We build take-out tools for injection moulding shops and sell them from a catalogue. Customers want a vacuum suction cup tool for their robot that lifts a moulding from the open mould and takes its sprue along.

1. The first moulding has six flat landing spots, 24 mm across, in a ring of about 190 mm. The sprue stands inside the ring.
2. For other mouldings, each cup and the sprue grip must shift by at least 35 mm, and the grip's height by 18 mm, with hand tools and no new parts but hoses.
3. Hold 0.8 kg at twice its weight, straight off the cups, with threefold safety at -60 kPa. Tell us the limit for a moulding held on edge.
4. If one vacuum line fails, the moulding must not drop.
5. The ejectors push the moulding at the tool. Every cup must give way by at least 8 mm and return.
6. Grip a 3 to 6 mm sprue with at least 30 N within 0.3 s, from 6 bar. Open at least 30 mm wide. Last two million cycles.
7. Tell the robot that the sprue is held. No fault may look like a held sprue.
8. The wrist has four M6 screws on a 60 mm square and two 6 mm dowels, at x, y = -30, 0 and 30, 10 mm from its centre.
9. The robot's sockets are 1.2 m away: a size 16 B air socket for four three-port modules, and a 25-pin size 16 A signal socket. They supply two vacuum lines, 6 bar and 24 V DC. A tug on the lead must not reach the tool's fittings.
10. Stay within 190 mm of the wrist face, 400 x 350 mm in plan without the lead, and 3.2 kg.
11. Mouldings arrive at up to 90 °C. The shop is dry.
12. We need 100 a year. We are a small machining and assembly shop, and can't pay for moulds or dies of our own.

---

**What the loads ask**

0.8 kg at twice its weight is 0.8 x 2 x 9.81 = 16 N. Threefold safety makes 48 N, or 8 N a cup. With one vacuum line lost, three cups carry 5.3 N each. These forces are small, so resetting, travel and the sprue grip shape the tool.

**Decisions**

1. **A frame of slotted rail.** A milled disc of 215 x 10 mm would carry the ring and weigh only about 1 kg, but each new moulding would need a new disc. I use stock 25 x 25 mm aluminium rail with grooves for M4 slot nuts. Two cross rails, 286 mm long, sit on the robot plate with their centre lines 100 mm apart. Two side rails and a centre rail lie across them. Rails on one level would make the frame 25 mm lower but tie each rail's ends to its neighbours. Crossed rails can slide lengthwise, and the height allows it.

2. **Rails on posts.** The vacuum elbow under a stem reaches down to 32.7 mm above the wrist face, and to 22.7 mm at full stroke. The plate is 10 mm thick, and its posts lift the rails by 20 mm, so 12.7 mm stays free. Without posts the elbow of a stem set over the plate would strike it. Tubes also pass between the posts.

3. **One bracket for everything.** Seven equal brackets hold six stems and the gripper. Two slots give 39 to 48 mm of setting, and a slit clamp sets the height. Brackets lie on both rail levels, but every stem stands at the same height because its long shank can be clamped low or high.

4. **20 mm bellows cups.** They are rated at 11 N, and I count on 8 N. A 15 mm cup would give about 11 x (15/20)² = 6 N, which is too little. Silicone suits 90 °C mouldings.

5. **Sprung stems, with vacuum through the rod.** Each cup rides on a hollow stainless rod with 10 mm of stroke, in two dry bushes. The spring pushes with about 4 N extended and 9 N pressed in. A tube at the head would move among the mouldings. Here it joins the rod's lower end, and no seal has to slide. The head's skirt covers the spring.

6. **Two vacuum circuits.** Each distributor feeds every other cup, so either circuit alone holds a triangle around the middle.

7. **A toggle gripper.** A 22 mm piston at 6 bar gives 228 N, and 196 to 200 N near shut, after spring and seal. Pushing straight on the jaws' 7.8 mm tails, it would give 196 / 2 x 7.8 / 36 = 21 N at the tip teeth, below the 30 N asked. Two 9 mm links raise the leverage as the jaws close. On a 6 mm sprue the piston moves 16.5 mm per radian of jaw, so the grip at the middle teeth is 196 x 16.5 / (2 x 23) = 70 N before friction. I expect 56 N after it. A 3 mm sprue meets the tips first, at 21.9 mm per radian, so they hold it with 196 x 21.9 / (2 x 36) = 60 N before friction and about 48 N after it. The tip teeth alone hold a 6 mm sprue with about 40 N. An 18 mm piston would leave 122 N near shut, and only 25 N at the tips.

8. **Guarding the toggle.** When empty jaws meet, after 5.7 mm of piston travel, the links still slope 14 degrees. A shoulder in the bore stops the piston at 6 mm, before the links straighten or the spring goes solid. A 0.4 mm one-way throttle in the air fitting keeps the jaws from slamming. At the rated 45 mm/s the stroke takes 5.7 / 45 = 0.13 s. A 0.3 mm one would give 45 x (0.3 / 0.4)² = 25 mm/s and 0.23 s, and leave the grip little of the 0.3 s to build up.

9. **Gripper materials.** The jaws are hardened 42CrMo4 with teeth, on 3 mm dowel pins. The piston is acetal and the rod runs in a plastic bush, so no metal slides in the aluminium cylinder. If one jaw alone is blocked near shut, its link pushes the rod sideways with 200 / tan 14.47° = 775 N. The rod is a lever against the piston, so the bush bears about 1410 N, or 32 MPa, and is bought for at least 40 MPa. The rod, turned from cold-drawn bar, bends there with about 230 MPa.

10. **A spring that opens the jaws.** It saves a second air line. Its 1 mm wire has 4.5 active coils and gives 14 N open and 22 N shut. The piston's seal drags with about 10 N under pressure, and with less once the air is out. The shear stress shut is 1.11 x 8 x 22 x 12 / (π x 1³) = 746 MPa.

11. **Sensing the sprue.** A magnet in the rod works a switch on the body, taught to be on from 2 to 5.5 mm of piston travel. A sprue stops the piston inside that window, while open and empty jaws lie outside it. Lost air, a pulled plug and a broken core read off too. Closing jaws pass through the window, so the robot must read the switch 0.25 s after the valve.

12. **Lead.** Three 4 mm tubes and a 9 mm cable share a spiral wrap, then fork to the two plugs. A tie binds them to an anchor plate under a cross rail, and the cores beyond it hang in a slack loop. The lead is delivered coiled on the tool.

**Making 100 a year**

- Rails: 6063 extrusion, sawn. Cross rails are also counterbored. The two gussets that hold the centre rail are sawn from triangular 6063 extrusion, pocketed and drilled.
- Robot plate and brackets: milled 6061. Distributors: sawn 6061 bar, drilled and tapped.
- Shanks and heads: turned 6061. Rods: turned 303 stainless, with the stem rods ground. Piston: turned acetal.
- Gripper body: turned 6061, then milled. Jaws: milled, hardened and honed at the pin holes.
- Links and lead anchor: laser cut. The links' eyes are drilled and reamed in one jig.
- Springs: coiled, with closed ends.
- Bought: cups, bushes, fittings, throttle, switch, magnet, plugs, tubes, cable, wrap, ties, end caps, O-rings, pins, nuts and screws.

**Assembly and service**

1. Load the nuts into the grooves, fit the distributors, and screw the cross rails onto the plate's keys.
2. Press the guide bush into the gripper body from below. Pin rod, links and jaws together and lower them into the body. Add spring, piston and shank from below.
3. Hang the gripper under the centre rail, then fit that rail, the side rails, the anchor and the end caps.
4. Build the stems on the bench, screw them on and fit their elbows from below.
5. Set cups and gripper on a sample moulding and tighten all screws. The gripper's bracket screws are reached through the plate's window, so the tool must be off the robot.
6. Cut the tubes to length, wire the plugs, wind on the wrap, and test for leaks.
7. Teach the switch on a sample sprue.

A cup unscrews from its M5 port without disturbing the setting.

**Check against the brief**

1. Landing spots: met. The cups are 20.5 mm across. They are delivered in a ring of 185 to 189 mm and then set to the spots.
2. Setting: met. The least is 39 mm, at the gripper, whose height moves 22 mm. A neighbour may have to be slid aside first, and a cup moved far needs a new length of tube.
3. Payload: met straight off the cups, 48 / 16 = 3, if the weight is centred in the ring. On edge, with friction of 0.5, the limit is only 0.4 kg at the same safety.
4. One line lost: met on the same terms, 24 / 16 = 1.5.
5. Give: met, 10 mm, and the spring's 4 N return a stem that weighs about 0.5 N. As delivered, the shut jaws stand 20 mm behind the lips, which leaves 20 - 10 = 10 mm for the bellows at full stroke, and less with the gripper raised. Whether the bellows fold further must be had from the cup's maker before release.
6. Opening: met, 35 mm. Grip, closing time and two million cycles: to be tested. A 6 mm sprue should get 56 N at the middle teeth, and 25 x 196 / 122 = 40 N when the tip teeth alone hold it.
7. Sprue signal: to be tested with the taught window, as the switch stands 13.5 mm from the magnet's axis and the teeth bite into a hot 3 mm sprue. The jaws are parallel at 4 mm, so when their tips, 36 mm from the pivots, meet a standing 3 mm sprue, the lowest teeth, at 12 mm, are still 4 - 12 / 36 = 3.7 mm apart. The tips hold it, and the piston stops at 4.6 mm before play, inside the window. "No fault" is missed: a switch stuck on, or jaws jammed part way, would read as a held sprue. The robot should check that the signal goes off at every opening. That finds the fault too late, so a second sensor must see the sprue itself, and must pass the same check. Jammed jaws can stand round a loose sprue, so the mould may close only if both signals are on after the tool has withdrawn. Still to be worked out are a sensor that sees a 3 mm sprue of any colour, its place clear of jaws and moulding, and its wiring. The model that follows lacks this sensor, and no tool may be sold until it has it.
8. Wrist: met, with four M6 threads on a 60 mm square and 6 mm dowel holes at -30, 0 and 30, 10 mm.
9. Sockets: met, with about 1.4 m of lead. The anchor's hold against a tug is to be tested.
10. Size: met as delivered, 167 mm high and about 345 x 300 mm in plan. With the side brackets reset along their slots, the length reaches about 372 mm. Mass: by estimate 2.5 kg without the lead and about 3.17 kg with it and its plugs, to be weighed. If the second sensor takes it past 3.2 kg, the cable must have fewer cores, and a smaller gland to suit.
11. Heat: met at the cups, as silicone stands about 200 °C.
12. Volume: met, with no moulds or dies of our own, if the gussets' triangular section can be had from stock. If not, they are milled from 25 mm square bar.

Weak spots:

- The jaws open and drop the sprue if air fails. This stays open: the buyer must say whether a non-return valve can go ahead of the robot's gripper valve.
- A plain fitting must never replace the throttle. The port needs a mark that says so, which isn't in the model yet.
- The rails are held along their grooves by friction alone. One M4 screw at 1.5 N m clamps with about 1.5 / (0.2 x 0.004) = 1900 N and holds 0.15 x 1900 = 285 N, against 4 x 2 x 9.81 = 78 N for the loaded tool at twice its weight.
- The toggle has little room before dead centre, about 1.9 mm at the shoulder, so the shoulder's depth must be measured on every body.

design.py (build123d, millimetres) builds the pieces and their assembly, and ends with product, the parts list, where each made piece names the folder of its shop programs. Its other words: bodies: what moves as one, the first standing still; joins: how the copies of a body hold; joints: a tree, each at 0 in the pose drawn; stops: copies that meet at the end of a range; loops: pins that close a linkage; springs: their two ends; cables: drawn only; order: each copy with the way it comes from, and how far; show: about six seconds of the product at work; stands: false if it is held, hung or bolted down; mounted: what a wall, door or bench holds; part_of: the larger machine; carries: the load of its use; yearly: how many are made in a year; spec: the ratings, loads, sizes and flows of such a product; drives: what moves each axis; tools: tool points with their payload. Part 1 of 3:

FILE: design.py
"""Six-cup vacuum take-out tool with sprue gripper, for the robot of an injection moulding machine."""

import math

from build123d import *


UP = (Align.CENTER, Align.CENTER, Align.MIN)
DOWN = (Align.CENTER, Align.CENTER, Align.MAX)

# Holes
M4_CLEAR, M4_HEAD_CLEAR, WASHER_T = 4.5, 7.5, 0.8  # every M4 on metal is tightened to 1.5 N m with thread locker
PORT, PORT_PITCH, PORT_DRILL, PORT_DEPTH = 5, 0.8, 4.2, 6  # M5 air ports for 4 mm tube
RELIEF_W = 1.5  # behind threads and ground faces

# Rail, 25 x 25 with the groove of slot 6 nuts
RAIL, RAIL_R = 25, 1
GROOVE, LIP = 6.2, 1.8
CHANNEL, CHANNEL_SIDE, CHANNEL_FLOOR, GROOVE_DEPTH = 13, 4.7, 7.4, 7.5
CORE_HOLE, CORNER_HOLE, CORNER_PITCH = 5, 3.2, 19
CAP_T, CAP_PEG, CAP_GRIP = 2, 5, 0.1
NUT_L, NUT_END = 17, 5.4  # a sprung ball keeps each slot nut where it is pushed
NUT_W, NUT_T, NUT_BEVEL, NUT_RIB_W, NUT_RIB_H, NUT_BALL = 10.6, 4.5, 1.8, 5.9, 0.9, 3
HAMMER_L, HAMMER_W, HAMMER_T, HAMMER_NECK = 10, 5.8, 3.1, 1.3

# Frame: two cross rails on the robot plate, three rails across them
PLATE_W, PLATE_T, POST_H = 100, 10, 20  # on posts, so that a stem over the plate has its whole stroke
CROSS_PITCH, CROSS_L = 100, 286
SIDE_PITCH, SIDE_L, FRAME_X = 265, 125, -29.5
CENTRE_L, CENTRE_Y = 296, -11
CROSSING_BORE_DEPTH = 8
PLATE_L = CROSS_PITCH + RAIL
RAILS_Z = PLATE_T + POST_H
LOWER, UPPER = RAILS_Z + RAIL, RAILS_Z + 2 * RAIL  # top faces of the two levels
CROSS_Y = (-CROSS_PITCH / 2, CROSS_PITCH / 2)
SIDE_X = (FRAME_X - SIDE_PITCH / 2, FRAME_X + SIDE_PITCH / 2)

# Robot plate; its underside mates with a wrist plate of four M6 on a 60 square and two 6 mm dowels
PLATE_R, PLATE_SCREW_PITCH, PLATE_BORE_DEPTH = 5, 86, 5
WRIST_PITCH, WRIST_THREAD, WRIST_DOWEL, DOWEL_OFFSET = 60, 6, 6, 10
WRIST_DOWELS = [(-WRIST_PITCH / 2, 0), (WRIST_PITCH / 2, DOWEL_OFFSET)]  # the tool goes on one way only
WINDOW_L, WINDOW_W = 74, 30  # a driver reaches the screws of the gripper's bracket
POST_GAP, KEY_L, KEY_W, KEY_H, KEY_LEAD_IN = 52, 10, GROOVE - 0.1, 3, 0.5  # a key on each post stands in the rail's groove
KEY_PITCH = POST_GAP + KEY_L

# Lead anchor; the origin is under the middle of its foot, and the lead crosses its seat along x
ANCHOR_T, ANCHOR_FOOT, ANCHOR_SCREW_PITCH, ANCHOR_R, ANCHOR_KEY_HOLE = 3, (22, 16), 13, 1, 4
ANCHOR_SEAT, TONGUE_W, TONGUE_L, TONGUE_END = Pos(-5, -29) * Rot(0, 0, -20), 12, 31, 4
TIE_SLOT, TIE_SLOT_Y = (5, 3), 7.5

# Gusset
GUSSET_W, GUSSET_LEG, GUSSET_RIB, GUSSET_POCKET_R, GUSSET_FOOT_HOLE = 20, 4, 2.5, 3.5, 17
GUSSET_SECTION = [(0, 0), (RAIL, 0), (RAIL, GUSSET_LEG), (GUSSET_LEG, RAIL), (0, RAIL)]

# Bracket; the origin is on the clamp's axis and the tail points to -x
BRACKET_W, BRACKET_T, BRACKET_TAIL, BRACKET_NOSE, BRACKET_R = 22, 10, 74, 21, 1.5
SLOT_PITCH, SLOT_NEAR, SLOT_FAR = 11, 18, 66
CLAMP_BORE, SLIT, CLAMP_SCREW_X, CLAMP_HEAD_DEPTH = 16, 1.5, 14.5, 4.2

# Settings: the rail, the point on its groove, the bracket's heading, and how far the clamp stands out
SETTINGS = {
    "left": ("Side rail-1", (SIDE_X[0], 4, UPPER), 0, 53.5),
    "far left": ("Cross rail-2", (-60.5, CROSS_Y[1], LOWER), 90, 33),
    "far right": ("Centre rail-1", (0, 82, UPPER), 0, 26),
    "right": ("Side rail-2", (SIDE_X[1], 3.5, UPPER), 180, 23),
    "near right": ("Centre rail-1", (0, -77, UPPER), 0, 35.5),
    "near left": ("Cross rail-1", (-45.5, CROSS_Y[0], LOWER), 245, 34.5),
    "gripper": ("Centre rail-1", (0, 26, LOWER), 180, 35),  # hangs under its rail
}
# Stems: where the head's side port points, and where the elbow points
STEMS = {"left": (275, 140), "far left": (30, 0), "far right": (285, 135), "right": (83, 0), "near right": (75, 190), "near left": (100, 0)}

# Stem
STROKE = 10
SHANK_D, SHANK_L = CLAMP_BORE - 0.03, 49
SPRING_BORE, SPRING_BORE_DEPTH = 12.5, 19
BUSH_BORE, BUSH_D, BUSH_L = 8, 10, 10
HEAD_AF, HEAD_D, HEAD_L, HEAD_EDGE = 19, 21, 34, 1
SKIRT_BORE, SKIRT_LAP = 16.5, 2
SIDE_PORT_DROP = 10
SIDE_PORT = Location((HEAD_AF / 2, 0, HEAD_L - SIDE_PORT_DROP), (0, 90, 0))
ROD_D, ROD_FOOT_AF, ROD_FOOT_L = BUSH_BORE - 0.05, 11, 5  # the play outlasts the 0.02 that the clamp takes off the bush
ROD_THREAD, ROD_THREAD_L, ROD_RELIEF_D, ROD_BORE, ROD_WIDE_BORE_L = 6, 8, 4.7, 2.5, 46
ROD_LEAD_IN, HEAD_THREAD_L, HEAD_PORT_DEPTH = 0.3, 9.5, 7.5
STEM_SPRING = dict(wire=0.9, outer=12, active_coils=8, free_length=36)
SKIRT_DEPTH = STROKE + SKIRT_LAP
ROD_L = SHANK_L + STROKE
STEM_SPRING_L = SPRING_BORE_DEPTH + STROKE
STEM_Z = LOWER  # the shanks' lower ends, all on one level
HEAD_Z = STEM_Z + SHANK_L - SKIRT_LAP

# Cup on its nipple, bought
SEAL_T = 1
NIPPLE_AF, NIPPLE_HEX_L, NIPPLE_THREAD_L, NIPPLE_BORE = 12, 3, 7, 2.5
BARB_NECK, BARB_D, BARB_L, NIPPLE_RELIEF_D = 6, 7.5, 2.5, 4
CUP_D, CUP_H, CUP_WALL, CUP_LIP = 20.5, 27, 1.3, 0.6
NECK_D, NECK_L = 10.5, 5
NECK_BORE = 0.9 * BARB_NECK  # stretched over the nipple
FOLD_D, WAIST_D, FOLD_PITCH, FIRST_FOLD, FOLD_R = 20.4, 12, 8, 10.5, 1.2
NIPPLE_Z = HEAD_Z + HEAD_L + SEAL_T
CUP_Z = NIPPLE_Z + NIPPLE_HEX_L

# Gripper; the body's origin is the middle of its lower end
BODY_D, BODY_L, BODY_R = 28, 61, 3
JAW_W, JAW_SLOT, JAW_SLOT_DEPTH = 10, 10.2, 22
POCKET_L, POCKET_R, POCKET_Z = 14.5, 4.5, 33.5  # its flanks keep the piston's pin in
PISTON_BORE, PISTON_BORE_L = 22, 28.5  # greased
PISTON_STOP_BORE, PISTON_STOP_Z = 16, 19  # a shoulder stops the piston just past shut, before the toggle straightens or the spring is solid
GUIDE_BORE, GUIDE_OD, GUIDE_L, GUIDE_FLANGE, GUIDE_T, GUIDE_CH, GUIDE_LEAD_IN = 8, 10, 5.5, 15, 1, 0.8, 0.3  # the plastic bush takes the links' side force
VENT_D, VENT_Z = 1.5, 22.5  # lets the spring's room breathe, above the piston's highest place
END_THREAD, END_PITCH, END_SPIGOT_L, END_SEAL_BORE, END_SEAL_L = 24, 1, 6.5, 25, 2.2  # set with removable thread locker
END_BORE_L, END_RELIEF_D, END_GROOVE_D = END_SPIGOT_L + RELIEF_W, END_THREAD + 0.2, 22.6
END_FLANGE_L, END_FLATS, END_RECESS, END_RECESS_DEPTH = 2, 26, 12, 6
END_SHANK_L, END_PASSAGE, END_PASSAGE_PAST = 43, 4.5, 3  # a plain shank that slides in its clamp
END_FLAT_X, END_FLAT_L, END_PORT_RISE, END_PORT_DEPTH = 6.5, 12.5, 6, 8  # the port at its side
PISTON_D, PISTON_L, PISTON_GROOVE_D, PISTON_GROOVE_W, PISTON_PILOT = PISTON_BORE - 0.15, 6.5, 18.6, 2.7, 1.5
PISTON_RING, SHANK_RING = (18, 2), (22, 1.5)  # O-rings, squeezed 15 and 19 %
PISTON_ROD_D, PISTON_THREAD, PISTON_THREAD_L, PISTON_DRILL_L = GUIDE_BORE - 0.05, 4, 8, 10.5  # 0.3 N m and thread locker: the screw only seals and draws the rod back
PIN, PIN_TIGHT, PIN_FREE, PIVOT_PIN_L, SPOT_D = 3, 2.98, 3.05, 18, 5
PIVOT_Y, PIVOT_DROP, JAW_OPEN = 6, 9, 25
JAW_L, JAW_TIP = 36, 3.5
JAW_BOSS_R, JAW_BACK, JAW_BLEND = 4, 1.5, 6  # the gripping face is tangent to the boss, so both faces are parallel on a 4 mm sprue
JAW_FORK_Z, JAW_FORK_ROOT = -4.3, 3
TOOTH_PITCH, TOOTH_DEPTH, TEETH = 2, 0.9, 12
TAIL, TAIL_R = (2.3, -7.5), 2.5  # the link's pin, from the jaw's pivot; the greased toggle stays short of dead centre, open and shut
LINK_L, LINK_R, LINK_T, LINK_PLAY = 9, 2.5, 2, 0.1  # the links lie side by side on the middle plane
LINK_EYES = [(-LINK_L / 2, PIN_FREE), (LINK_L / 2, PIN_TIGHT)]  # turns on the piston's pin, holds the tail's pin
JAW_FORK_W, CLEVIS_W, CLEVIS_TIP, CLEVIS_L = LINK_T + 2 * LINK_PLAY, 2 * LINK_T + 3 * LINK_PLAY, 3, 6
RETURN_SPRING = dict(wire=1, outer=13, active_coils=4.5, free_length=25.5)
MAGNET_D, MAGNET_L, MAGNET_BORE = 5, 8, 5.1  # in the rod, under the clevis; the switch reads the piston's place from it
SWITCH_W, SWITCH_T, SWITCH_L, SWITCH_HOLE_Z = 8.5, 4.5, 30, 6
SWITCH_SEAT, SWITCH_SEAT_Z, SWITCH_SCREW_Z, SWITCH_SCREW, SWITCH_GRIP = 13.5, 24, 36, 2.5, 2
GRIPPER_SET = 2  # flange above bracket: the shut jaws stand 20 behind the lips, clear of stroke and bellows, and can be set out level with them
BODY_Z = LOWER + GRIPPER_SET + END_FLANGE_L
END_FOOT = -END_FLANGE_L - END_SHANK_L
END_PORT = Plane((-END_FLAT_X, 0, END_FOOT + END_PORT_RISE), x_dir=(0, 1, 0), z_dir=(-1, 0, 0)).location
PIVOT_Z = BODY_L - PIVOT_DROP
JAW_SHUT = math.degrees(math.atan(JAW_BOSS_R / JAW_L) - math.asin(PIVOT_Y / math.hypot(JAW_BOSS_R, JAW_L)))  # the tips meet
PISTON_ROD_Z = END_SPIGOT_L + PISTON_L - PISTON_PILOT
RETURN_SPRING_L = PISTON_BORE_L - GUIDE_T - END_SPIGOT_L - PISTON_L


def toggle(angle):
    """With the jaws open by that angle from parallel: y and z of the link's pin in the jaw's tail, and z of its pin in the piston."""
    a = math.radians(angle)
    y = PIVOT_Y + TAIL[0] * math.cos(a) + TAIL[1] * math.sin(a)
    z = PIVOT_Z - TAIL[0] * math.sin(a) + TAIL[1] * math.cos(a)
    return y, z, z - math.sqrt(LINK_L**2 - y**2)


TAIL_Y, TAIL_Z, PISTON_PIN_Z = toggle(JAW_OPEN)
PISTON_STROKE = toggle(JAW_SHUT)[2] - PISTON_PIN_Z
PISTON_EYE = PISTON_PIN_Z - PISTON_ROD_Z
PISTON_ROD_L = PISTON_EYE + CLEVIS_TIP
MAGNET_SEAT = PISTON_ROD_L - CLEVIS_L - MAGNET_L

# Vacuum distributor; the origin is on its back, between the screws
BLOCK_L, BLOCK_T, BLOCK_ABOVE, BLOCK_BELOW = 48, 16, 6, 12
BLOCK_SCREW_PITCH, BLOCK_PORT_PITCH, GALLERY_Y, GALLERY_Z = 36, 18, -7, -6
BLOCK_X = (-85, 46)
BLOCK_PORTS = [
    Location((-BLOCK_L / 2, GALLERY_Y, GALLERY_Z), (0, -90, 0)),
    *[Location((side * BLOCK_PORT_PITCH / 2, -BLOCK_T, GALLERY_Z), (90, 0, 0)) for side in (-1, 1)],
    Location((BLOCK_L / 2, GALLERY_Y, GALLERY_Z), (0, 90, 0)),
]

# Bought fittings for 4 mm tube
TUBE, ORIFICE, FITTING_D, FITTING_THREAD_L, TUBE_DEPTH, COLLAR_D, COLLAR_L = 4, 2.5, 9.8, 4, 15, 8, 2.2
FITTING_L, FITTING_AF, ELBOW_D, ELBOW_AF, ELBOW_AXIS, ELBOW_REACH, UNION_L = 16.7, 10, 10.5, 8, 12, 18.5, 32
UNION_GROOVE, UNION_GROOVE_Z = 0.6, 10.5
THROTTLE_L, THROTTLE_ORIFICE = 25, 0.4  # meters the air into the gripper, so that the jaws don't slam, and lets it out freely

# Air plug, size 16 B; the origin is the middle of its mating face
AIR_HOOD_L, AIR_HOOD_W, AIR_HOOD_H, HOOD_R, HOOD_WALL = 94, 43, 61, 6, 2.2
AIR_SCREWS, AIR_SEAT = (77.5, 27), -8
AIR_ENTRY_D, AIR_ENTRY_BORE, AIR_ENTRY_X, AIR_ENTRY_Z = 44, 32, -63, -36
PEG_D, PEG_L, PEG_PITCH, PEG_Z = 4.5, 8, 45, -6
AIR_PANEL, AIR_PANEL_Z, PANEL_STEP = (56, 22), -40, 0.6
MODULE_W, MODULE_L, MODULE_LUGS, MODULE_H, MODULE_TOP, MODULES = 14.6, 30.6, 34.5, 27.2, -1, 4
LUG_W, LUG_H, LUG_Z = 6.5, 3.4, -23.9
CONTACT_PITCH, CONTACT_D = 10, 7.6
CONTACT_END, CONTACT_BARB, CONTACT_BORE = -34, 3, 2  # the barb of a 4 x 2.5 tube
GROMMET_L, GROMMET_SQUEEZE = 6, 0.5
COLLAR_Z, CONTACT_COLLAR = -20, 8.3
FLANGE_T, FRAME_WALL, FRAME_DEPTH, CLIP_W, CLIP_Y = 2, 1.7, 20, 5, -4.5
FLANGE_Z = AIR_SEAT + FLANGE_T
MODULE_X = [(k - (MODULES - 1) / 2) * MODULE_W for k in range(MODULES)]
AIR_LEAD_END = Plane((AIR_ENTRY_X, 3, AIR_ENTRY_Z), z_dir=(4, -3, 0))

# Signal plug, size 16 A; the origin is the middle of its mating face
SIGNAL_HOOD_L, SIGNAL_HOOD_W, SIGNAL_HOOD_H, RIM_H = 80, 31, 51, 3
SIGNAL_SCREWS, SIGNAL_SEAT = (66, 16), -9
SIGNAL_PANEL, SIGNAL_PANEL_Z = (64, 18), -37
SIGNAL_ENTRY_Z, GLAND_THREAD, GLAND_AF, GLAND_L = -33, 25, 29, 21
GLAND_SEAL_D, GLAND_SEAL_L = 18, 10
INSERT_L, INSERT_W, INSERT_TOP, INSERT_FLOOR, INSERT_BACK = 58, 23, 2, -10, -24
INSERT_WALL, CODING_RIB, CODING_PITCH = 1.3, 1.2, 25
SIGNAL_PIN_PITCH, SIGNAL_PIN_D, SIGNAL_TIP_D = 5.3, 2.5, 1.6
SIGNAL_COLLAR, SIGNAL_COLLAR_Z = 3.1, -17
SIGNAL_PINS = [((k - (n - 1) / 2) * SIGNAL_PIN_PITCH, row * SIGNAL_PIN_PITCH) for row, n in ((-1, 9), (0, 7), (1, 9)) for k in range(n)]

# Lead
LEAD_D, LEAD_PITCH, WRAP_WALL, WRAP_GAP, WRAP_START = 15, 15, 0.7, 0.8, 7
FORK_SIZE, FORK_L, FLARE_L, FORK_ROLL = (22.7, 16.5), 16, 36, 62  # both branches begin inside the last turn of the lead
BRANCH_D, BRANCH_PITCH = 10.6, 11
CABLE_D, SWITCH_CABLE_D, CORE_D = 9, 3, 1.5
CABLE_OFF_CENTRE, TUBE_FAN, BUNDLE_R = 2.3, 36, 2.35  # the tubes lie fanned round the cable in the lead, and close together in their branch
START_ROLL = 166  # cable and lowest tube both lie on the anchor
BOOT_AT, BOOT_L, BOOT_WALL = 6.5, 4, 0.4
TIE_W, TIE_T, TIE_HEAD = 3.6, 1.2, (5.2, 6.4, 6.2)
TIED_TUBE = (-(RAIL + TUBE) / 2, -5.5)
TIED_VACUUM = [((RAIL + TUBE) / 2, z) for z in (-6, 6)]
PLUG_W, PLUG_H, SOCKET_L, PLUG_L, SOCKET_WALL = 12, 8, 12, 6, 1.5
LATCH_X, LATCH_L, LATCH_W, LATCH_H = 2, 2.5, 3, 0.7
HOLDER_L, HOLDER_W, HOLDER_H, HOLDER_EYE = 24, 14, 9, (-3, 5.5)


# ---------------------------------------------------------------- Frame


def rail_section():
    top = RAIL / 2
    half = [(GROOVE / 2, top), (GROOVE / 2, top - LIP), (CHANNEL / 2, top - LIP), (CHANNEL / 2, top - CHANNEL_SIDE), (CHANNEL_FLOOR / 2, top - GROOVE_DEPTH)]
    with BuildSketch() as section:
        RectangleRounded(RAIL, RAIL, RAIL_R)
        with PolarLocations(0, 4):
            Polygon(*half[::-1], *[(-x, y) for x, y in half], align=None, mode=Mode.SUBTRACT)
        fillet(section.vertices().filter_by(lambda v: min(abs(v.X), abs(v.Y)) < top - 2 * RAIL_R), 0.4)
        Circle(CORE_HOLE / 2, mode=Mode.SUBTRACT)
        with GridLocations(CORNER_PITCH, CORNER_PITCH, 2, 2):
            Circle(CORNER_HOLE / 2, mode=Mode.SUBTRACT)
    return section.sketch


def rail(length):
    with BuildPart() as part:
        extrude(Plane.YZ * rail_section(), amount=length / 2, both=True)
    return part.part


def make_side_rail():
    return rail(SIDE_L)


def make_centre_rail():
    return rail(CENTRE_L)


def make_cross_rail():
    with BuildPart() as part:
        add(rail(CROSS_L))
        with Locations(Plane.YX.offset(RAIL / 2)), GridLocations(0, SIDE_PITCH, 1, 2):  # screws into the side rails
            CounterBoreHole(M4_CLEAR / 2, M4_HEAD_CLEAR / 2, CROSSING_BORE_DEPTH)
    return part.part


def make_end_cap():
    with BuildPart() as cap:
        with BuildSketch():
            RectangleRounded(RAIL, RAIL, RAIL_R)
        extrude(amount=CAP_T)
        chamfer(cap.faces().sort_by(Axis.Z)[-1].edges(), 0.5)
        Cylinder((CORE_HOLE + CAP_GRIP) / 2, CAP_PEG, align=DOWN)
        with PolarLocations(CORNER_PITCH / math.sqrt(2), 2, 45):
            Cylinder((CORNER_HOLE + CAP_GRIP) / 2, CAP_PEG, align=DOWN)
        chamfer(cap.edges().group_by(Axis.Z)[0], 0.5)
    return cap.part


def make_robot_plate():
    with BuildPart() as plate:
        with BuildSketch():
            RectangleRounded(PLATE_W, PLATE_L, PLATE_R)
            SlotOverall(WINDOW_L, WINDOW_W, rotation=90, mode=Mode.SUBTRACT)
        extrude(amount=RAILS_Z)
        with Locations((0, 0, PLATE_T)):  # leaves the four posts
            Box(POST_GAP, PLATE_L, POST_H, align=UP, mode=Mode.SUBTRACT)
            Box(PLATE_W, CROSS_PITCH - RAIL, POST_H, align=UP, mode=Mode.SUBTRACT)
        with Locations((0, 0, RAILS_Z)), GridLocations(KEY_PITCH, CROSS_PITCH, 2, 2):
            Box(KEY_L, KEY_W, KEY_H, align=UP)
        chamfer(plate.edges().group_by(Axis.Z)[-1], KEY_LEAD_IN)
        with GridLocations(WRIST_PITCH, WRIST_PITCH, 2, 2):
            Hole(WRIST_THREAD / 2)
        with Locations(*WRIST_DOWELS):
            Hole(WRIST_DOWEL / 2)
        with Locations(Plane.YX), GridLocations(CROSS_PITCH, PLATE_SCREW_PITCH, 2, 2):
            CounterBoreHole(M4_CLEAR / 2, M4_HEAD_CLEAR / 2, PLATE_BORE_DEPTH)
    return plate.part


def make_lead_anchor():
    """The lead's cable and tubes are tied down on its tongue, which takes their pull into the rail."""
    with BuildPart() as anchor:
        with BuildSketch() as plan:
            Rectangle(*ANCHOR_FOOT)
            with Locations(ANCHOR_SEAT * Pos(0, -TONGUE_END)):
                Rectangle(TONGUE_W, TONGUE_L, align=(Align.CENTER, Align.MIN))
            with Locations(ANCHOR_SEAT * Pos(0, TIE_SLOT_Y)):
                Rectangle(*TIE_SLOT, align=(Align.CENTER, Align.MIN), mode=Mode.SUBTRACT)
            fillet(plan.vertices(), ANCHOR_R)
        extrude(amount=ANCHOR_T)
        with GridLocations(ANCHOR_SCREW_PITCH, 0, 2, 1):
            Hole(M4_CLEAR / 2)
        Hole(ANCHOR_KEY_HOLE / 2)  # a key reaches the crossing screw above
    return anchor.part


def make_gusset():
    with BuildPart() as gusset:
        with BuildSketch(Plane.XZ):
            Polygon(*GUSSET_SECTION, align=None)
        extrude(amount=GUSSET_W / 2, both=True)
        with BuildSketch(Plane.XY.offset(GUSSET_LEG)), Locations((GUSSET_LEG + RAIL, 0)):
            RectangleRounded(2 * RAIL, GUSSET_W - 2 * GUSSET_RIB, GUSSET_POCKET_R)
        extrude(amount=RAIL, mode=Mode.SUBTRACT)
        with Locations((GUSSET_FOOT_HOLE, 0), Plane.YZ.shift_origin((0, 0, RAIL / 2))):
            Hole(M4_CLEAR / 2)
    return gusset.part


def make_bracket():
    with BuildPart() as bracket:
        with BuildSketch():
            with Locations(((BRACKET_NOSE - BRACKET_TAIL) / 2, 0)):
                RectangleRounded(BRACKET_NOSE + BRACKET_TAIL, BRACKET_W, BRACKET_R)
            with Locations((-(SLOT_NEAR + SLOT_FAR) / 2, 0)), GridLocations(0, SLOT_PITCH, 1, 2):
                SlotCenterToCenter(SLOT_FAR - SLOT_NEAR, M4_CLEAR, mode=Mode.SUBTRACT)
            Circle(CLAMP_BORE / 2, mode=Mode.SUBTRACT)
        extrude(amount=BRACKET_T)
        chamfer(bracket.edges().filter_by(GeomType.CIRCLE).filter_by(lambda e: e.radius > CLAMP_BORE / 3), 0.4)
        with Locations(Plane((CLAMP_SCREW_X, BRACKET_W / 2, BRACKET_T / 2), z_dir=(0, 1, 0))):
            CounterBoreHole(M4_CLEAR / 2, M4_HEAD_CLEAR / 2, CLAMP_HEAD_DEPTH, BRACKET_W / 2)
            Hole(2)  # M4 beyond the slit
        Box(BRACKET_NOSE, SLIT, BRACKET_T, align=(Align.MIN, Align.CENTER, Align.MIN), mode=Mode.SUBTRACT)
    return bracket.part


def make_distributor():
    with BuildPart() as block:
        with Locations((0, 0, -BLOCK_BELOW)):
            Box(BLOCK_L, BLOCK_T, BLOCK_ABOVE + BLOCK_BELOW, align=(Align.CENTER, Align.MAX, Align.MIN))
        front = Plane.XZ.offset(BLOCK_T)
        with Locations(front), GridLocations(BLOCK_SCREW_PITCH, 0, 2, 1):
            Hole(M4_CLEAR / 2)
        with Locations(*BLOCK_PORTS):
            Cylinder(PORT / 2, PORT_DEPTH, align=DOWN, mode=Mode.SUBTRACT)
        with Locations(*BLOCK_PORTS[1:3]):
            drilled(PORT_DRILL, BLOCK_T + GALLERY_Y - 0.5)
        with Locations(BLOCK_PORTS[0]):
            Hole(PORT_DRILL / 2)  # the gallery
    return block.part


def drill_point(d):
    return d / 2 / math.tan(math.radians(70))


def drilled(d, depth):
    """Cuts a blind hole that ends in the point of a 140 degree drill, down from the present locations."""
    with BuildPart(mode=Mode.PRIVATE) as hole:
        with BuildSketch(Plane.XZ):
            Polygon((0, 0), (0, -depth - drill_point(d)), (d / 2, -depth), (d / 2, 0), align=None)
        revolve()
    add(hole.part, mode=Mode.SUBTRACT)


# ---------------------------------------------------------------- Stems and cups


def half_section(*corners):
    """The half section of a round piece, from its (radius, z) corners."""
    with BuildSketch(Plane.XZ, mode=Mode.PRIVATE) as section:
        Polygon(*corners, align=None)
    return section.sketch


def make_stem_shank():
    with BuildPart() as shank:
        Cylinder(SHANK_D / 2, SHANK_L, align=UP)
        chamfer(shank.edges().filter_by(GeomType.CIRCLE), 0.5)
        with Locations((0, 0, SHANK_L)):
            CounterBoreHole(BUSH_D / 2, SPRING_BORE / 2, SPRING_BORE_DEPTH)  # H7 for the bushes
        chamfer(shank.edges().filter_by(GeomType.CIRCLE).group_by(SortBy.RADIUS)[0], 0.3)
    return shank.part


def make_stem_rod():
    """z = 0 is the top of the foot, which stops on the shank."""
    r, tip = ROD_D / 2, ROD_L + ROD_THREAD_L
    with BuildPart() as rod:
        with BuildSketch():
            RegularPolygon(ROD_FOOT_AF / 2, 6, major_radius=False)
        extrude(amount=-ROD_FOOT_L)
        revolve(half_section((0, 0), (r - 0.3, 0), (r - 0.3, RELIEF_W), (r, RELIEF_W), (r, ROD_L - ROD_LEAD_IN), (r - ROD_LEAD_IN, ROD_L), (ROD_RELIEF_D / 2, ROD_L), (ROD_RELIEF_D / 2, ROD_L + RELIEF_W),
                             (ROD_THREAD / 2, ROD_L + RELIEF_W), (ROD_THREAD / 2, tip - 0.7), (ROD_THREAD / 2 - 0.7, tip), (0, tip)))
        with Locations(Plane.YX.offset(ROD_FOOT_L)):
            Hole(ROD_BORE / 2)
            drilled(PORT_DRILL, ROD_WIDE_BORE_L)
            Cylinder(PORT / 2, PORT_DEPTH, align=DOWN, mode=Mode.SUBTRACT)
    return rod.part


def make_stem_head():
    """z = 0 is the skirt's edge, and the side port points to +x."""
    r = HEAD_D / 2
    with BuildPart() as head:
        with BuildSketch():
            RegularPolygon(HEAD_AF / 2, 6, major_radius=False, rotation=30)
        extrude(amount=HEAD_L)
        revolve(half_section((0, 0), (r - HEAD_EDGE, 0), (r, HEAD_EDGE), (r, HEAD_L - HEAD_EDGE), (r - HEAD_EDGE, HEAD_L), (0, HEAD_L)), mode=Mode.INTERSECT)
        revolve(half_section((0, 0), (SKIRT_BORE / 2 + 0.3, 0), (SKIRT_BORE / 2, 0.3), (SKIRT_BORE / 2, SKIRT_DEPTH), (0, SKIRT_DEPTH)), mode=Mode.SUBTRACT)
        with Locations(Plane.YX.offset(-SKIRT_DEPTH)):
            Hole(PORT_DRILL / 2)
            drilled(ROD_THREAD - 1, HEAD_THREAD_L + 2)
            Cylinder(ROD_THREAD / 2, HEAD_THREAD_L, align=DOWN, mode=Mode.SUBTRACT)
        with Locations((0, 0, HEAD_L)):
            Cylinder(PORT / 2, HEAD_PORT_DEPTH, align=DOWN, mode=Mode.SUBTRACT)
        with Locations(SIDE_PORT):
            Cylinder(PORT / 2, PORT_DEPTH, align=DOWN, mode=Mode.SUBTRACT)
            drilled(PORT_DRILL, HEAD_AF / 2 - 0.5)
    return head.part


def coil(spring, length):
    with BuildPart() as part:
        with BuildSketch():
            Circle(spring["outer"] / 2)
            Circle(spring["outer"] / 2 - spring["wire"], mode=Mode.SUBTRACT)
        extrude(amount=length)
    return part.part


def make_stem_spring():
    return coil(STEM_SPRING, STEM_SPRING_L)


def make_cup_nipple():
    """z = 0 is the face that bears on the sealing washer."""
    barb, r = NIPPLE_HEX_L + NECK_L, PORT / 2
    with BuildPart() as nipple:
        with BuildSketch():
            RegularPolygon(NIPPLE_AF / 2, 6, major_radius=False)
        extrude(amount=NIPPLE_HEX_L)
        revolve(half_section((0, -NIPPLE_THREAD_L), (r - 0.5, -NIPPLE_THREAD_L), (r, 0.5 - NIPPLE_THREAD_L), (r, -RELIEF_W), (NIPPLE_RELIEF_D / 2, -RELIEF_W), (NIPPLE_RELIEF_D / 2, 0),
                             (BARB_NECK / 2, 0), (BARB_NECK / 2, barb), (BARB_D / 2, barb), (BARB_D / 2, barb + 0.8), (BARB_NECK / 2 - 0.3, barb + BARB_L), (0, barb + BARB_L)))
        Hole(NIPPLE_BORE / 2)
    return nipple.part


def cup_outlines():
    """Outside and inside of the bellows as (radius, z) corners, from the neck to the lip."""
    folds = [((WAIST_D if k % 2 else FOLD_D) / 2, FIRST_FOLD + k * FOLD_PITCH / 2) for k in range(4)]
    outside = [(NECK_D / 2, 0), (NECK_D / 2, FIRST_FOLD - FOLD_PITCH / 2), *folds, (CUP_D / 2, CUP_H - CUP_LIP), (CUP_D / 2, CUP_H)]
    inside = [(NECK_BORE / 2, 0), (NECK_BORE / 2, NECK_L), (BARB_D / 2 + 0.3, NECK_L), (BARB_D / 2 + 0.3, FIRST_FOLD - FOLD_PITCH / 2 + 0.5),
              *[(r - CUP_WALL, z) for r, z in folds], (CUP_D / 2 - CUP_LIP, CUP_H)]
    return outside, inside


def bellows(corners, *closing):
    """The half section between the bellows' corners and the closing ones, with the folds rounded."""
    with BuildSketch(Plane.XZ, mode=Mode.PRIVATE) as section:
        Polygon(*corners, *closing, align=None)
        fillet(section.vertices().filter_by(lambda v: FIRST_FOLD - 1 < v.Y < CUP_H - 2), FOLD_R)
    return section.sketch


def make_cup():
    outside, inside = cup_outlines()
    with BuildPart() as cup:
        revolve(bellows(outside, *inside[::-1]))
    return cup.part


# ---------------------------------------------------------------- Sprue gripper


def make_gripper_body():
    with BuildPart() as body:
        Cylinder(BODY_D / 2, BODY_L, align=UP)
        fillet(body.edges().sort_by(Axis.Z)[-1], BODY_R)
        revolve(half_section((0, 0), (END_SEAL_BORE / 2 + 0.2, 0), (END_SEAL_BORE / 2, 0.5), (END_SEAL_BORE / 2, END_SEAL_L), (END_THREAD / 2, END_SEAL_L),
                             (END_THREAD / 2, END_BORE_L - RELIEF_W), (END_RELIEF_D / 2, END_BORE_L - RELIEF_W), (END_RELIEF_D / 2, END_BORE_L),
                             (PISTON_BORE / 2 + 0.3, END_BORE_L), (PISTON_BORE / 2, END_BORE_L + 0.6), (PISTON_BORE / 2, PISTON_STOP_Z),
                             (PISTON_STOP_BORE / 2, PISTON_STOP_Z), (PISTON_STOP_BORE / 2, PISTON_BORE_L), (0, PISTON_BORE_L)), mode=Mode.SUBTRACT)
        Hole(GUIDE_OD / 2)  # H7 for the bush
        with Locations((0, 0, PISTON_BORE_L)):
            Cone(GUIDE_OD / 2 + GUIDE_LEAD_IN, GUIDE_OD / 2, GUIDE_LEAD_IN, align=UP, mode=Mode.SUBTRACT)
        with Locations((0, 0, BODY_L)):
            Box(JAW_SLOT, BODY_D, JAW_SLOT_DEPTH, align=DOWN, mode=Mode.SUBTRACT)
        with BuildSketch(Plane.XY.offset(POCKET_Z)):
            RectangleRounded(JAW_SLOT, POCKET_L, POCKET_R)
        extrude(amount=BODY_L, mode=Mode.SUBTRACT)
        with Locations(Plane.YZ), Locations((-PIVOT_Y, PIVOT_Z), (PIVOT_Y, PIVOT_Z)):
            Hole(PIN_TIGHT / 2)
        for side in (Plane.YZ, Plane.YZ.rotated((0, 0, 180))):
            with Locations(side.offset(PIVOT_PIN_L / 2)), Locations((-PIVOT_Y, PIVOT_Z), (PIVOT_Y, PIVOT_Z)):
                Cylinder(SPOT_D / 2, BODY_D, align=UP, mode=Mode.SUBTRACT)
        with Locations(Plane.YZ), Locations((0, VENT_Z)):
            Cylinder(VENT_D / 2, BODY_D, align=UP, mode=Mode.SUBTRACT)
        with Locations((0, -SWITCH_SEAT, SWITCH_SEAT_Z)):
            Box(BODY_D, BODY_D, BODY_L, align=(Align.CENTER, Align.MAX, Align.MIN), mode=Mode.SUBTRACT)
        with Locations(Plane.XZ.offset(SWITCH_SEAT)), Locations((0, SWITCH_SCREW_Z)):
            Cylinder(SWITCH_SCREW / 2, SWITCH_SEAT, align=DOWN, mode=Mode.SUBTRACT)
    return body.part


def make_gripper_shank():
    """Closes the cylinder and stands in the bracket; z = 0 is the face that the body sits on."""
    r, floor = END_THREAD / 2, END_SPIGOT_L - END_RECESS_DEPTH
    with BuildPart() as shank:
        revolve(half_section((0, END_FOOT), (SHANK_D / 2 - 0.5, END_FOOT), (SHANK_D / 2, END_FOOT + 0.5), (SHANK_D / 2, -END_FLANGE_L), (BODY_D / 2, -END_FLANGE_L), (BODY_D / 2, 0),
                             (END_GROOVE_D / 2, 0), (END_GROOVE_D / 2, END_SEAL_L), (r, END_SEAL_L), (r, END_SPIGOT_L - 0.7), (r - 0.7, END_SPIGOT_L),
                             (END_RECESS / 2, END_SPIGOT_L), (END_RECESS / 2, floor), (0, floor)))
        Box(END_FLATS, BODY_D, 2 * BODY_L, mode=Mode.INTERSECT)
        with Locations((-END_FLAT_X, 0, END_FOOT)):
            Box(SHANK_D, SHANK_D, END_FLAT_L, align=(Align.MAX, Align.CENTER, Align.MIN), mode=Mode.SUBTRACT)
        with Locations((0, 0, floor)):
            drilled(END_PASSAGE, floor - END_PORT.position.Z + END_PASSAGE_PAST)
        with Locations(END_PORT):
            Cylinder(PORT / 2, END_PORT_DEPTH, align=DOWN, mode=Mode.SUBTRACT)
            drilled(PORT_DRILL, END_PORT_DEPTH + 2 * PORT_PITCH)
    return shank.part


def make_piston():
    with BuildPart() as piston:
        Cylinder(PISTON_D / 2, PISTON_L, align=UP)
        chamfer(piston.edges().filter_by(GeomType.CIRCLE), 0.4)
        with BuildSketch(Plane.XY.offset(PISTON_L / 2)):
            Circle(PISTON_BORE / 2)
            Circle(PISTON_GROOVE_D / 2, mode=Mode.SUBTRACT)
        extrude(amount=PISTON_GROOVE_W / 2, both=True, mode=Mode.SUBTRACT)
        with Locations((0, 0, PISTON_L)):
            CounterBoreHole(M4_CLEAR / 2, GUIDE_BORE / 2, PISTON_PILOT)  # centres the rod
    return piston.part


def make_piston_rod():
    with BuildPart() as rod:
        Cylinder(PISTON_ROD_D / 2, PISTON_ROD_L, align=UP)
        chamfer(rod.edges().filter_by(GeomType.CIRCLE), 0.4)
        with Locations(Plane.YX):
            drilled(PISTON_THREAD - 0.7, PISTON_DRILL_L)
            Cylinder(PISTON_THREAD / 2, PISTON_THREAD_L, align=DOWN, mode=Mode.SUBTRACT)
        with Locations((0, 0, PISTON_ROD_L)):
            Box(CLEVIS_W, GUIDE_BORE, CLEVIS_L, align=DOWN, mode=Mode.SUBTRACT)
            Cylinder(MAGNET_BORE / 2, CLEVIS_L + MAGNET_L, align=DOWN, mode=Mode.SUBTRACT)
        with Locations(Plane.YZ), Locations((0, PISTON_EYE)):
            Hole(PIN_FREE / 2)  # the pin slides in by hand
    return rod.part


def make_return_spring():
    return coil(RETURN_SPRING, RETURN_SPRING_L)


def jaw_outline():
    """Seen along the pivot, which is the origin; the gripping face looks to -x."""
    with BuildSketch(mode=Mode.PRIVATE) as outline:
        with BuildLine():
            CenterArc((0, 0), JAW_BOSS_R, 0, 360)
            CenterArc(TAIL, TAIL_R, 0, 360)
        make_hull()
        Polygon((-JAW_BOSS_R, 0), (JAW_BACK, 0), (JAW_TIP - JAW_BOSS_R, JAW_L), (-JAW_BOSS_R, JAW_L), align=None)
        fillet(outline.vertices().filter_by(lambda v: v.X > 0).sort_by(Axis.Y)[-1], JAW_BLEND)
    return outline.sketch


def make_jaw():
    with BuildPart() as jaw:
        extrude(Plane.YZ * jaw_outline(), amount=JAW_W / 2, both=True)
        with Locations(((LINK_T + LINK_PLAY) / 2, 0, JAW_FORK_Z)):
            Box(JAW_FORK_W, BODY_D, BODY_D, align=DOWN, mode=Mode.SUBTRACT)  # room for the link
            with Locations(Plane.XZ):
                Hole(JAW_FORK_ROOT / 2)  # a round root, which doesn't crack in the quench
        with BuildSketch(Plane.YZ), Locations(*[(-JAW_BOSS_R, JAW_L - (k + 1) * TOOTH_PITCH) for k in range(TEETH)]):
            RegularPolygon(TOOTH_DEPTH, 4)
        extrude(amount=JAW_W / 2, both=True, mode=Mode.SUBTRACT)
        with Locations(Plane.YZ), Locations((0, 0), TAIL):
            Hole(PIN_FREE / 2)
    return jaw.part


def make_toggle_link():
    with BuildPart() as link:
        with BuildSketch():
            SlotCenterToCenter(LINK_L, 2 * LINK_R)
        extrude(amount=LINK_T)
        for x, eye in LINK_EYES:
            with Locations((x, 0)):
                Hole(eye / 2)
    return link.part


# ---------------------------------------------------------------- Standard parts


def cap_screw(d, length):
    head, key = {2.5: (4.5, 2), 4: (7, 3)}[d]
    with BuildPart() as screw:
        Cylinder(d / 2, length, align=DOWN)
        Cylinder(head / 2, d, align=UP)
        chamfer(screw.edges().sort_by(Axis.Z)[0], 0.12 * d)
        chamfer(screw.edges().sort_by(Axis.Z)[-1], 0.1 * d)
        with BuildSketch(Plane.XY.offset(d)):
            RegularPolygon(key / 2, 6, major_radius=False)
        extrude(amount=-0.55 * d, mode=Mode.SUBTRACT)
    return screw.part


def make_insert_screw():
    with BuildPart() as screw:
        Cylinder(1.5, 8, align=DOWN)
        Cylinder(2.8, 2.4, align=UP)
        chamfer(screw.edges().sort_by(Axis.Z)[0], 0.36)
        fillet(screw.edges().sort_by(Axis.Z)[-1], 1.3)
        with Locations((0, 0, 2.4)), PolarLocations(0, 2, angular_range=180):
            Box(3, 0.7, 1.4, align=DOWN, mode=Mode.SUBTRACT)
    return screw.part


def dowel(length):
    with BuildPart() as pin:
        Cylinder(PIN / 2, length, align=UP)
        chamfer(pin.edges().filter_by(GeomType.CIRCLE), 0.3)
    return pin.part


def o_ring(bore, cord):
    with BuildPart() as ring:
        Torus((bore + cord) / 2, cord / 2)
    return ring.part


def make_slot_nut():
    """Its shoulders lie on z = 0, and its long end points along the groove to +x."""
    half = [(NUT_RIB_W / 2, NUT_RIB_H), (NUT_RIB_W / 2, 0), (NUT_W / 2, 0), (NUT_W / 2, NUT_BEVEL - NUT_T), (NUT_W / 2 - NUT_BEVEL, -NUT_T)]
    with BuildPart() as nut:
        with BuildSketch(Plane.YZ.offset(-NUT_END)):
            Polygon(*half[::-1], *[(-y, z) for y, z in half], align=None)
        extrude(amount=NUT_L)
        with Locations((NUT_L - NUT_END - NUT_BALL, 0, LIP - GROOVE_DEPTH + NUT_BALL / 2)):
            Sphere(NUT_BALL / 2)  # presses on the groove's floor
        Hole(2)
    return nut.part


def make_hammer_nut():
    """Turned and tight: its shoulders lie on z = 0, and the groove runs along x."""
    with BuildPart() as nut:
        for length, height in ((HAMMER_L, -HAMMER_T), (HAMMER_W, HAMMER_NECK)):
            with BuildSketch() as plan:
                Rectangle(HAMMER_W, length)
                fillet([v for v in plan.vertices() if v.X * v.Y > 0], 0.45 * HAMMER_W)
            extrude(amount=height)
        chamfer(nut.faces().sort_by(Axis.Z)[0].edges(), 0.5)
        Hole(2)
    return nut.part


def make_guide_bush():
    """The flange seats on z = 0, and the body goes down into the housing."""
    with BuildPart() as bush:
        with Locations((0, 0, GUIDE_T - GUIDE_L)):
            Cylinder(GUIDE_OD / 2, GUIDE_L, align=UP)
        chamfer(bush.edges().filter_by(GeomType.CIRCLE).sort_by(Axis.Z)[0], GUIDE_CH, GUIDE_CH * math.tan(math.radians(30)), reference=bush.faces().filter_by(GeomType.CYLINDER)[0])
        Cylinder(GUIDE_FLANGE / 2, GUIDE_T, align=UP)
        Cylinder(GUIDE_BORE / 2, 3 * GUIDE_L, mode=Mode.SUBTRACT)
        rims = bush.edges().filter_by(GeomType.CIRCLE)
        chamfer(rims.group_by(Axis.Z)[-1].sort_by(SortBy.RADIUS)[0], 0.3 * GUIDE_T)
        fillet(rims.group_by(Axis.Z)[-1].sort_by(SortBy.RADIUS)[-1], 0.2 * GUIDE_T)
    return bush.part


def make_magnet():
    with BuildPart() as magnet:
        Cylinder(MAGNET_D / 2, MAGNET_L, align=UP)
        chamfer(magnet.edges().filter_by(GeomType.CIRCLE), 0.15)
    return magnet.part


def make_bush():
    with BuildPart() as bush:
        Cylinder(BUSH_D / 2, BUSH_L, align=UP)
        Hole(BUSH_BORE / 2)
        chamfer(bush.edges().filter_by(GeomType.CIRCLE), 0.2)
    return bush.part


def washer(bore, d, thickness):
    with BuildPart() as part:
        Cylinder(d / 2, thickness, align=UP)
        Hole(bore / 2)
    return part.part


def make_sealing_washer():
    return washer(5.3, 10, SEAL_T)


def make_m4_washer():
    return washer(4.3, 9, WASHER_T)


def make_port_plug():
    with BuildPart() as plug:
        Cylinder(PORT / 2, FITTING_THREAD_L, align=DOWN)
        Cylinder(4, 2.8, align=UP)
        chamfer([plug.edges().sort_by(Axis.Z)[k] for k in (0, -1)], 0.5)
        with BuildSketch(Plane.XY.offset(2.8)):
            RegularPolygon(1.5, 6, major_radius=False)
        extrude(amount=-2.5, mode=Mode.SUBTRACT)
    return plug.part


def tube_socket(length):
    """The body of a push-in fitting along z, with its release collar at the far end."""
    top = length - COLLAR_L
    with BuildPart(mode=Mode.PRIVATE) as socket:
        revolve(half_section((0, 0), (FITTING_D / 2, 0), (FITTING_D / 2, top - 0.6), (FITTING_D / 2 - 0.6, top), (3, top), (3, length - 1.1), (COLLAR_D / 2, length - 1.1), (COLLAR_D / 2, length), (0, length)))
    return socket.part


def tube_bore(length):
    with BuildPart(mode=Mode.PRIVATE) as bore:
        revolve(half_section((0, 0), (ORIFICE / 2, 0), (ORIFICE / 2, length - TUBE_DEPTH), (TUBE / 2 + 0.1, length - TUBE_DEPTH), (TUBE / 2 + 0.1, length), (0, length)))
    return bore.part


def port_stud(across_flats):
    with BuildPart(mode=Mode.PRIVATE) as stud:
        Cylinder(PORT / 2, FITTING_THREAD_L, align=DOWN)
        chamfer(stud.edges().sort_by(Axis.Z)[0], 0.5)
        with BuildSketch():
            RegularPolygon(across_flats / 2, 6, major_radius=False)
        extrude(amount=4)
    return stud.part


def stud_fitting(length):
    with BuildPart() as fitting:
        add([port_stud(FITTING_AF), tube_socket(length)])
        add(tube_bore(length), mode=Mode.SUBTRACT)
        Hole(ORIFICE / 2)
    return fitting.part


def make_straight_fitting():
    return stud_fitting(FITTING_L)


def make_throttle_fitting():
    return stud_fitting(THROTTLE_L)


def make_elbow():
    """The thread points to -z, and the tube goes in from +x."""
    knee, r = Location((0, 0, ELBOW_AXIS), (0, 90, 0)), ELBOW_D / 2
    with BuildPart() as elbow:
        with Locations((0, 0, 4)):
            Cylinder(r, ELBOW_AXIS + r - 4, align=UP)
        fillet(elbow.edges().sort_by(Axis.Z)[-1], 2)
        add([port_stud(ELBOW_AF), knee * tube_socket(ELBOW_REACH)])
        add(knee * tube_bore(ELBOW_REACH), mode=Mode.SUBTRACT)
        with Locations((0, 0, ELBOW_AXIS + ORIFICE)):
            Cylinder(ORIFICE / 2 + 0.05, 2 * ELBOW_AXIS, align=DOWN, mode=Mode.SUBTRACT)
    return elbow.part


def make_union():
    with BuildPart() as union:
        add(tube_socket(UNION_L / 2))
        add(tube_bore(UNION_L / 2), mode=Mode.SUBTRACT)
        with Locations((0, 0, UNION_GROOVE_Z)):
            Torus(FITTING_D / 2, UNION_GROOVE, mode=Mode.SUBTRACT)
        mirror(about=Plane.XY)
    return union.part


def make_jaw_switch():
    """Its back lies on y = 0, and the lead leaves at z = 0."""
    with BuildPart() as switch:
        Box(SWITCH_W, SWITCH_T, SWITCH_L, align=(Align.CENTER, Align.MAX, Align.MIN))
        fillet(switch.edges().filter_by(Axis.Z), 0.8)
        with Locations(Plane.XZ.offset(SWITCH_T)), Locations((0, SWITCH_HOLE_Z)):
            CounterBoreHole(SWITCH_SCREW / 2 + 0.1, SWITCH_SCREW, SWITCH_T - SWITCH_GRIP)
        with Locations((0, -SWITCH_T / 2, 0)):
            Cylinder(2, 3, align=DOWN)
    return switch.part


def make_switch_socket():
    """Its back lies on y = 0; the plug goes in at x = 0."""
    with BuildPart() as socket:
        Box(SOCKET_L, PLUG_H, PLUG_W, align=(Align.MIN, Align.MAX, Align.CENTER))
        fillet(socket.edges().filter_by(Axis.X), 1)
        add(plug_nose(0.05), mode=Mode.SUBTRACT)
        with Locations((LATCH_X, -PLUG_H / 2, 0)):
            Box(LATCH_L + 0.5, PLUG_H, LATCH_W + 0.5, align=(Align.MIN, Align.MAX, Align.CENTER), mode=Mode.SUBTRACT)  # the window that the latch catches in
    return socket.part


def plug_nose(play):
    with BuildPart(mode=Mode.PRIVATE) as nose:
        with BuildSketch(Plane.YZ) as key, Locations((-PLUG_H / 2, 0)):
            Rectangle(PLUG_H - 2 * SOCKET_WALL + play, PLUG_W - 2 * SOCKET_WALL + play)
            chamfer(key.vertices().sort_by(Axis.X)[:2], 1.2)
        extrude(amount=PLUG_L)
    return nose.part

def make_switch_plug():
    with BuildPart() as plug:
        with Locations((0, -PLUG_H / 2, 0)):
            Box(PLUG_L, PLUG_H - 2, PLUG_W - 2, align=(Align.MAX, Align.CENTER, Align.CENTER))
        fillet(plug.edges().filter_by(Axis.X), 0.8)
        add(plug_nose(0))
        with BuildSketch(), Locations((LATCH_X, SOCKET_WALL - PLUG_H)):
            Polygon((0, 0), (0, -LATCH_H), (LATCH_L, 0), align=None)
        extrude(amount=LATCH_W / 2, both=True)
    return plug.part


def make_cable_holder():
    """Twists into the groove, which runs along x; the cable passes along y."""
    with BuildPart() as holder:
        Box(HOLDER_W, HOLDER_L, 3, align=UP)
        Box(HOLDER_W, HOLDER_L / 2, HOLDER_H, align=UP)
        fillet(holder.edges().filter_by(Axis.Z), 1.5)
        Box(HAMMER_W, HAMMER_W, LIP, align=DOWN)
        with Locations((0, 0, -LIP)):
            Box(HAMMER_W, HAMMER_L, 2, align=DOWN)
        with Locations(Plane.XZ), Locations(HOLDER_EYE):
            Hole(SWITCH_CABLE_D / 2 + 0.1)
        with Locations((HOLDER_EYE[0], 0, HOLDER_EYE[1])):
            Box(0.75 * SWITCH_CABLE_D, HOLDER_L, HOLDER_H, align=UP, mode=Mode.SUBTRACT)  # the cable snaps in from above
    return holder.part


def cable_tie(bundle, head):
    """Drawn tight round the bundle's outline, which lies in the plane z = 0; the head sits at the place given."""
    with BuildPart() as tie:
        with BuildSketch():
            add(bundle)
            offset(amount=TIE_T)
            add(bundle, mode=Mode.SUBTRACT)
        extrude(amount=TIE_W / 2, both=True)
        with BuildSketch(), Locations(head * Pos((TIE_T + TIE_HEAD[0]) / 2, 0)):
            RectangleRounded(*TIE_HEAD[:2], 1.5)
        extrude(amount=TIE_HEAD[2] / 2, both=True)
    return tie.part


def in_bundle(fan=None):
    """Across the lead: the cable, or the tube that lies fanned by that angle beside it."""
    cable = Vector(CABLE_OFF_CENTRE, 0)
    return cable if fan is None else cable - Vector((CABLE_D + TUBE) / 2, 0).rotate(Axis.Z, fan)


def on_anchor(fan=None):
    return in_bundle(fan).rotate(Axis.Z, START_ROLL)


def make_lead_tie():
    """Round the cable's jacket, the three tubes and the anchor's tongue; y points down."""
    with BuildSketch(mode=Mode.PRIVATE) as bundle:
        with Locations(on_anchor()):
            Circle(CABLE_D / 2)
        with Locations(*[on_anchor(fan) for fan in (-TUBE_FAN, 0, TUBE_FAN)]):
            Circle(TUBE / 2)
        with Locations((-TIE_SLOT_Y, on_anchor().Y + CABLE_D / 2)):
            Rectangle(TIE_SLOT_Y + TONGUE_END, ANCHOR_T, align=Align.MIN)
        make_hull(bundle.edges())
    return cable_tie(bundle.sketch, Pos(on_anchor(0).X + TUBE / 2, 0))


def make_cable_boot():
    """Shrunk over the jacket's end, which is z = 0; it seals the spare cores in."""
    with BuildPart() as boot:
        with Locations((0, 0, -BOOT_WALL)):
            Cylinder(CABLE_D / 2 + BOOT_WALL, BOOT_L + BOOT_WALL, align=UP)
        Cylinder(CABLE_D / 2, BOOT_L, align=UP, mode=Mode.SUBTRACT)
        Hole(1.6 * CORE_D)
    return boot.part


def make_fork_tie():
    return cable_tie(Ellipse(FORK_SIZE[0] / 2, FORK_SIZE[1] / 2), Pos(FORK_SIZE[0] / 2, 0))


def make_branch_tie():
    return cable_tie(Circle(BRANCH_D / 2), Pos(BRANCH_D / 2, 0))


def rail_tie(load, head):
    """Round a rail and what lies against its sides."""
    with BuildSketch(mode=Mode.PRIVATE) as bundle:
        RectangleRounded(RAIL, RAIL, RAIL_R)
        add(load)
        make_hull(bundle.edges())
    return cable_tie(bundle.sketch, head)


def make_tube_tie():
    return rail_tie(Pos(TIED_TUBE) * Circle(TUBE / 2), Pos(-RAIL / 2 - 1.3, 6) * Rot(0, 0, 167))


def make_socket_tie():
    socket = Pos(-RAIL / 2 - PLUG_H / 2, 0) * RectangleRounded(PLUG_H, PLUG_W, 1)
    return rail_tie([socket, *[Pos(at) * Circle(TUBE / 2) for at in TIED_VACUUM]], Pos(0, -RAIL / 2) * Rot(0, 0, -90))


# ---------------------------------------------------------------- Air plug and signal plug, bought


def hood_shell(length, width, height, screws, seat):
    """An open hood that hangs below z = 0, with four M3 bosses in its corners."""
    with BuildPart(mode=Mode.PRIVATE) as hood:
        with BuildSketch():
            RectangleRounded(length, width, HOOD_R)
        extrude(amount=-height)
        fillet(hood.faces().sort_by(Axis.Z)[0].edges(), 3)
        with BuildSketch():
            RectangleRounded(length - 2 * HOOD_WALL, width - 2 * HOOD_WALL, HOOD_R - HOOD_WALL)
        extrude(amount=HOOD_WALL - height, mode=Mode.SUBTRACT)
        boss = (length - screws[0]) / 2 + 2.5, (width - screws[1]) / 2 + 2.5
        with BuildSketch(Plane.XY.offset(seat)):
            with GridLocations(length - boss[0] - 1, width - boss[1] - 1, 2, 2):
                RectangleRounded(*boss, 2)
            RectangleRounded(length - 1, width - 1, HOOD_R, mode=Mode.INTERSECT)
            with GridLocations(*screws, 2, 2):
                Circle(1.5, mode=Mode.SUBTRACT)
        extrude(amount=-9)
    return hood.part


def flanks(width):
    return [Plane.XZ.rotated((0, 0, angle)).offset(width / 2) for angle in (0, 180)]


def make_air_hood():
    boss, r = -AIR_ENTRY_X - AIR_HOOD_L / 2, AIR_ENTRY_D / 2
    with BuildPart() as hood:
        with BuildSketch(Plane.XZ.shift_origin((AIR_ENTRY_X, 0, AIR_ENTRY_Z))):  # the M32 side entry swells out of the walls
            with BuildLine():
                ThreePointArc((0, r - 3), (boss + 2, r), (2 * boss, r - 1.5))
                Polyline((2 * boss, r - 1.5), (2 * boss, r - 2.2), (boss + HOOD_R, r - 2.2), (boss + HOOD_WALL, AIR_ENTRY_BORE / 2), (0, AIR_ENTRY_BORE / 2), (0, r - 3))
            make_face()
        revolve(axis=Axis((0, 0, AIR_ENTRY_Z), (1, 0, 0)))
        fillet(hood.edges().group_by(Axis.X)[0].sort_by(SortBy.RADIUS)[-1], 2)
        with Locations((HOOD_WALL - AIR_HOOD_L / 2, 0)):
            Box(AIR_HOOD_L, AIR_HOOD_W - 2 * HOOD_WALL, AIR_HOOD_H, align=(Align.MIN, Align.CENTER, Align.MAX), mode=Mode.SUBTRACT)
        add(hood_shell(AIR_HOOD_L, AIR_HOOD_W, AIR_HOOD_H, AIR_SCREWS, AIR_SEAT))
        with BuildSketch(Plane((AIR_ENTRY_X, 0, AIR_ENTRY_Z), z_dir=(1, 0, 0))):
            Circle(AIR_ENTRY_BORE / 2)
        extrude(amount=boss + HOOD_R, mode=Mode.SUBTRACT)
        with BuildSketch(*flanks(AIR_HOOD_W)), Locations((0, AIR_PANEL_Z)):
            RectangleRounded(*AIR_PANEL, 2)
        extrude(amount=-PANEL_STEP, mode=Mode.SUBTRACT)
        with Locations(Plane.XZ), Locations((0, PEG_Z)), GridLocations(PEG_PITCH, 0, 2, 1), Locations((0, 0, AIR_HOOD_W / 2 + PEG_L / 2), (0, 0, -AIR_HOOD_W / 2 - PEG_L / 2)):
            Cylinder(PEG_D / 2, PEG_L)  # the robot's locking levers catch these
    return hood.part


def frame_half(side):
    """The hinged frame that shuts round the modules' lugs; its halves meet at CLIP_Y."""
    room = MODULES * MODULE_W + 0.1
    with BuildPart() as frame:
        with BuildSketch(Plane.XY.offset(AIR_SEAT)):
            RectangleRounded(AIR_SCREWS[0] + 7, MODULE_L + 2 * FRAME_WALL, 3)
        extrude(amount=FLANGE_T)
        with BuildSketch(Plane.XY.offset(AIR_SEAT)):
            Rectangle(room + 2 * FRAME_WALL, MODULE_L + 2 * FRAME_WALL)
        extrude(amount=-FRAME_DEPTH)
        Box(room, MODULE_L + 0.1, AIR_HOOD_H, mode=Mode.SUBTRACT)
        with Locations(*[(x, 0, LUG_Z) for x in MODULE_X]):
            Box(LUG_W + 0.1, AIR_HOOD_W, LUG_H, mode=Mode.SUBTRACT)
        with GridLocations(*AIR_SCREWS, 2, 2):
            Hole(1.7)
        with Locations((-AIR_SCREWS[0] / 2 + 2.5, 5.5, FLANGE_Z)):
            Cylinder(4, 12, align=UP)  # earth socket
            with Locations((0, 0, 2)):
                Cylinder(2.3, 10, align=UP, mode=Mode.SUBTRACT)
        with Locations((AIR_SCREWS[0] / 2 - 2.5, 5.5, FLANGE_Z)):
            Cylinder(3.2, 2, align=UP)
            Cylinder(2, 11, align=UP)  # earth pin
            with Locations((0, 0, 11)):
                Sphere(2)
        split(bisect_by=Plane((0, CLIP_Y, 0), z_dir=(0, side, 0)))
    return frame.part


def make_wide_frame_half():
    return frame_half(1)


def make_narrow_frame_half():
    return frame_half(-1)


def make_frame_clip():
    with BuildPart() as clip:
        Box(8, CLIP_W, 2, align=UP)
        fillet(clip.edges().filter_by(Axis.Z), 1)
    return clip.part
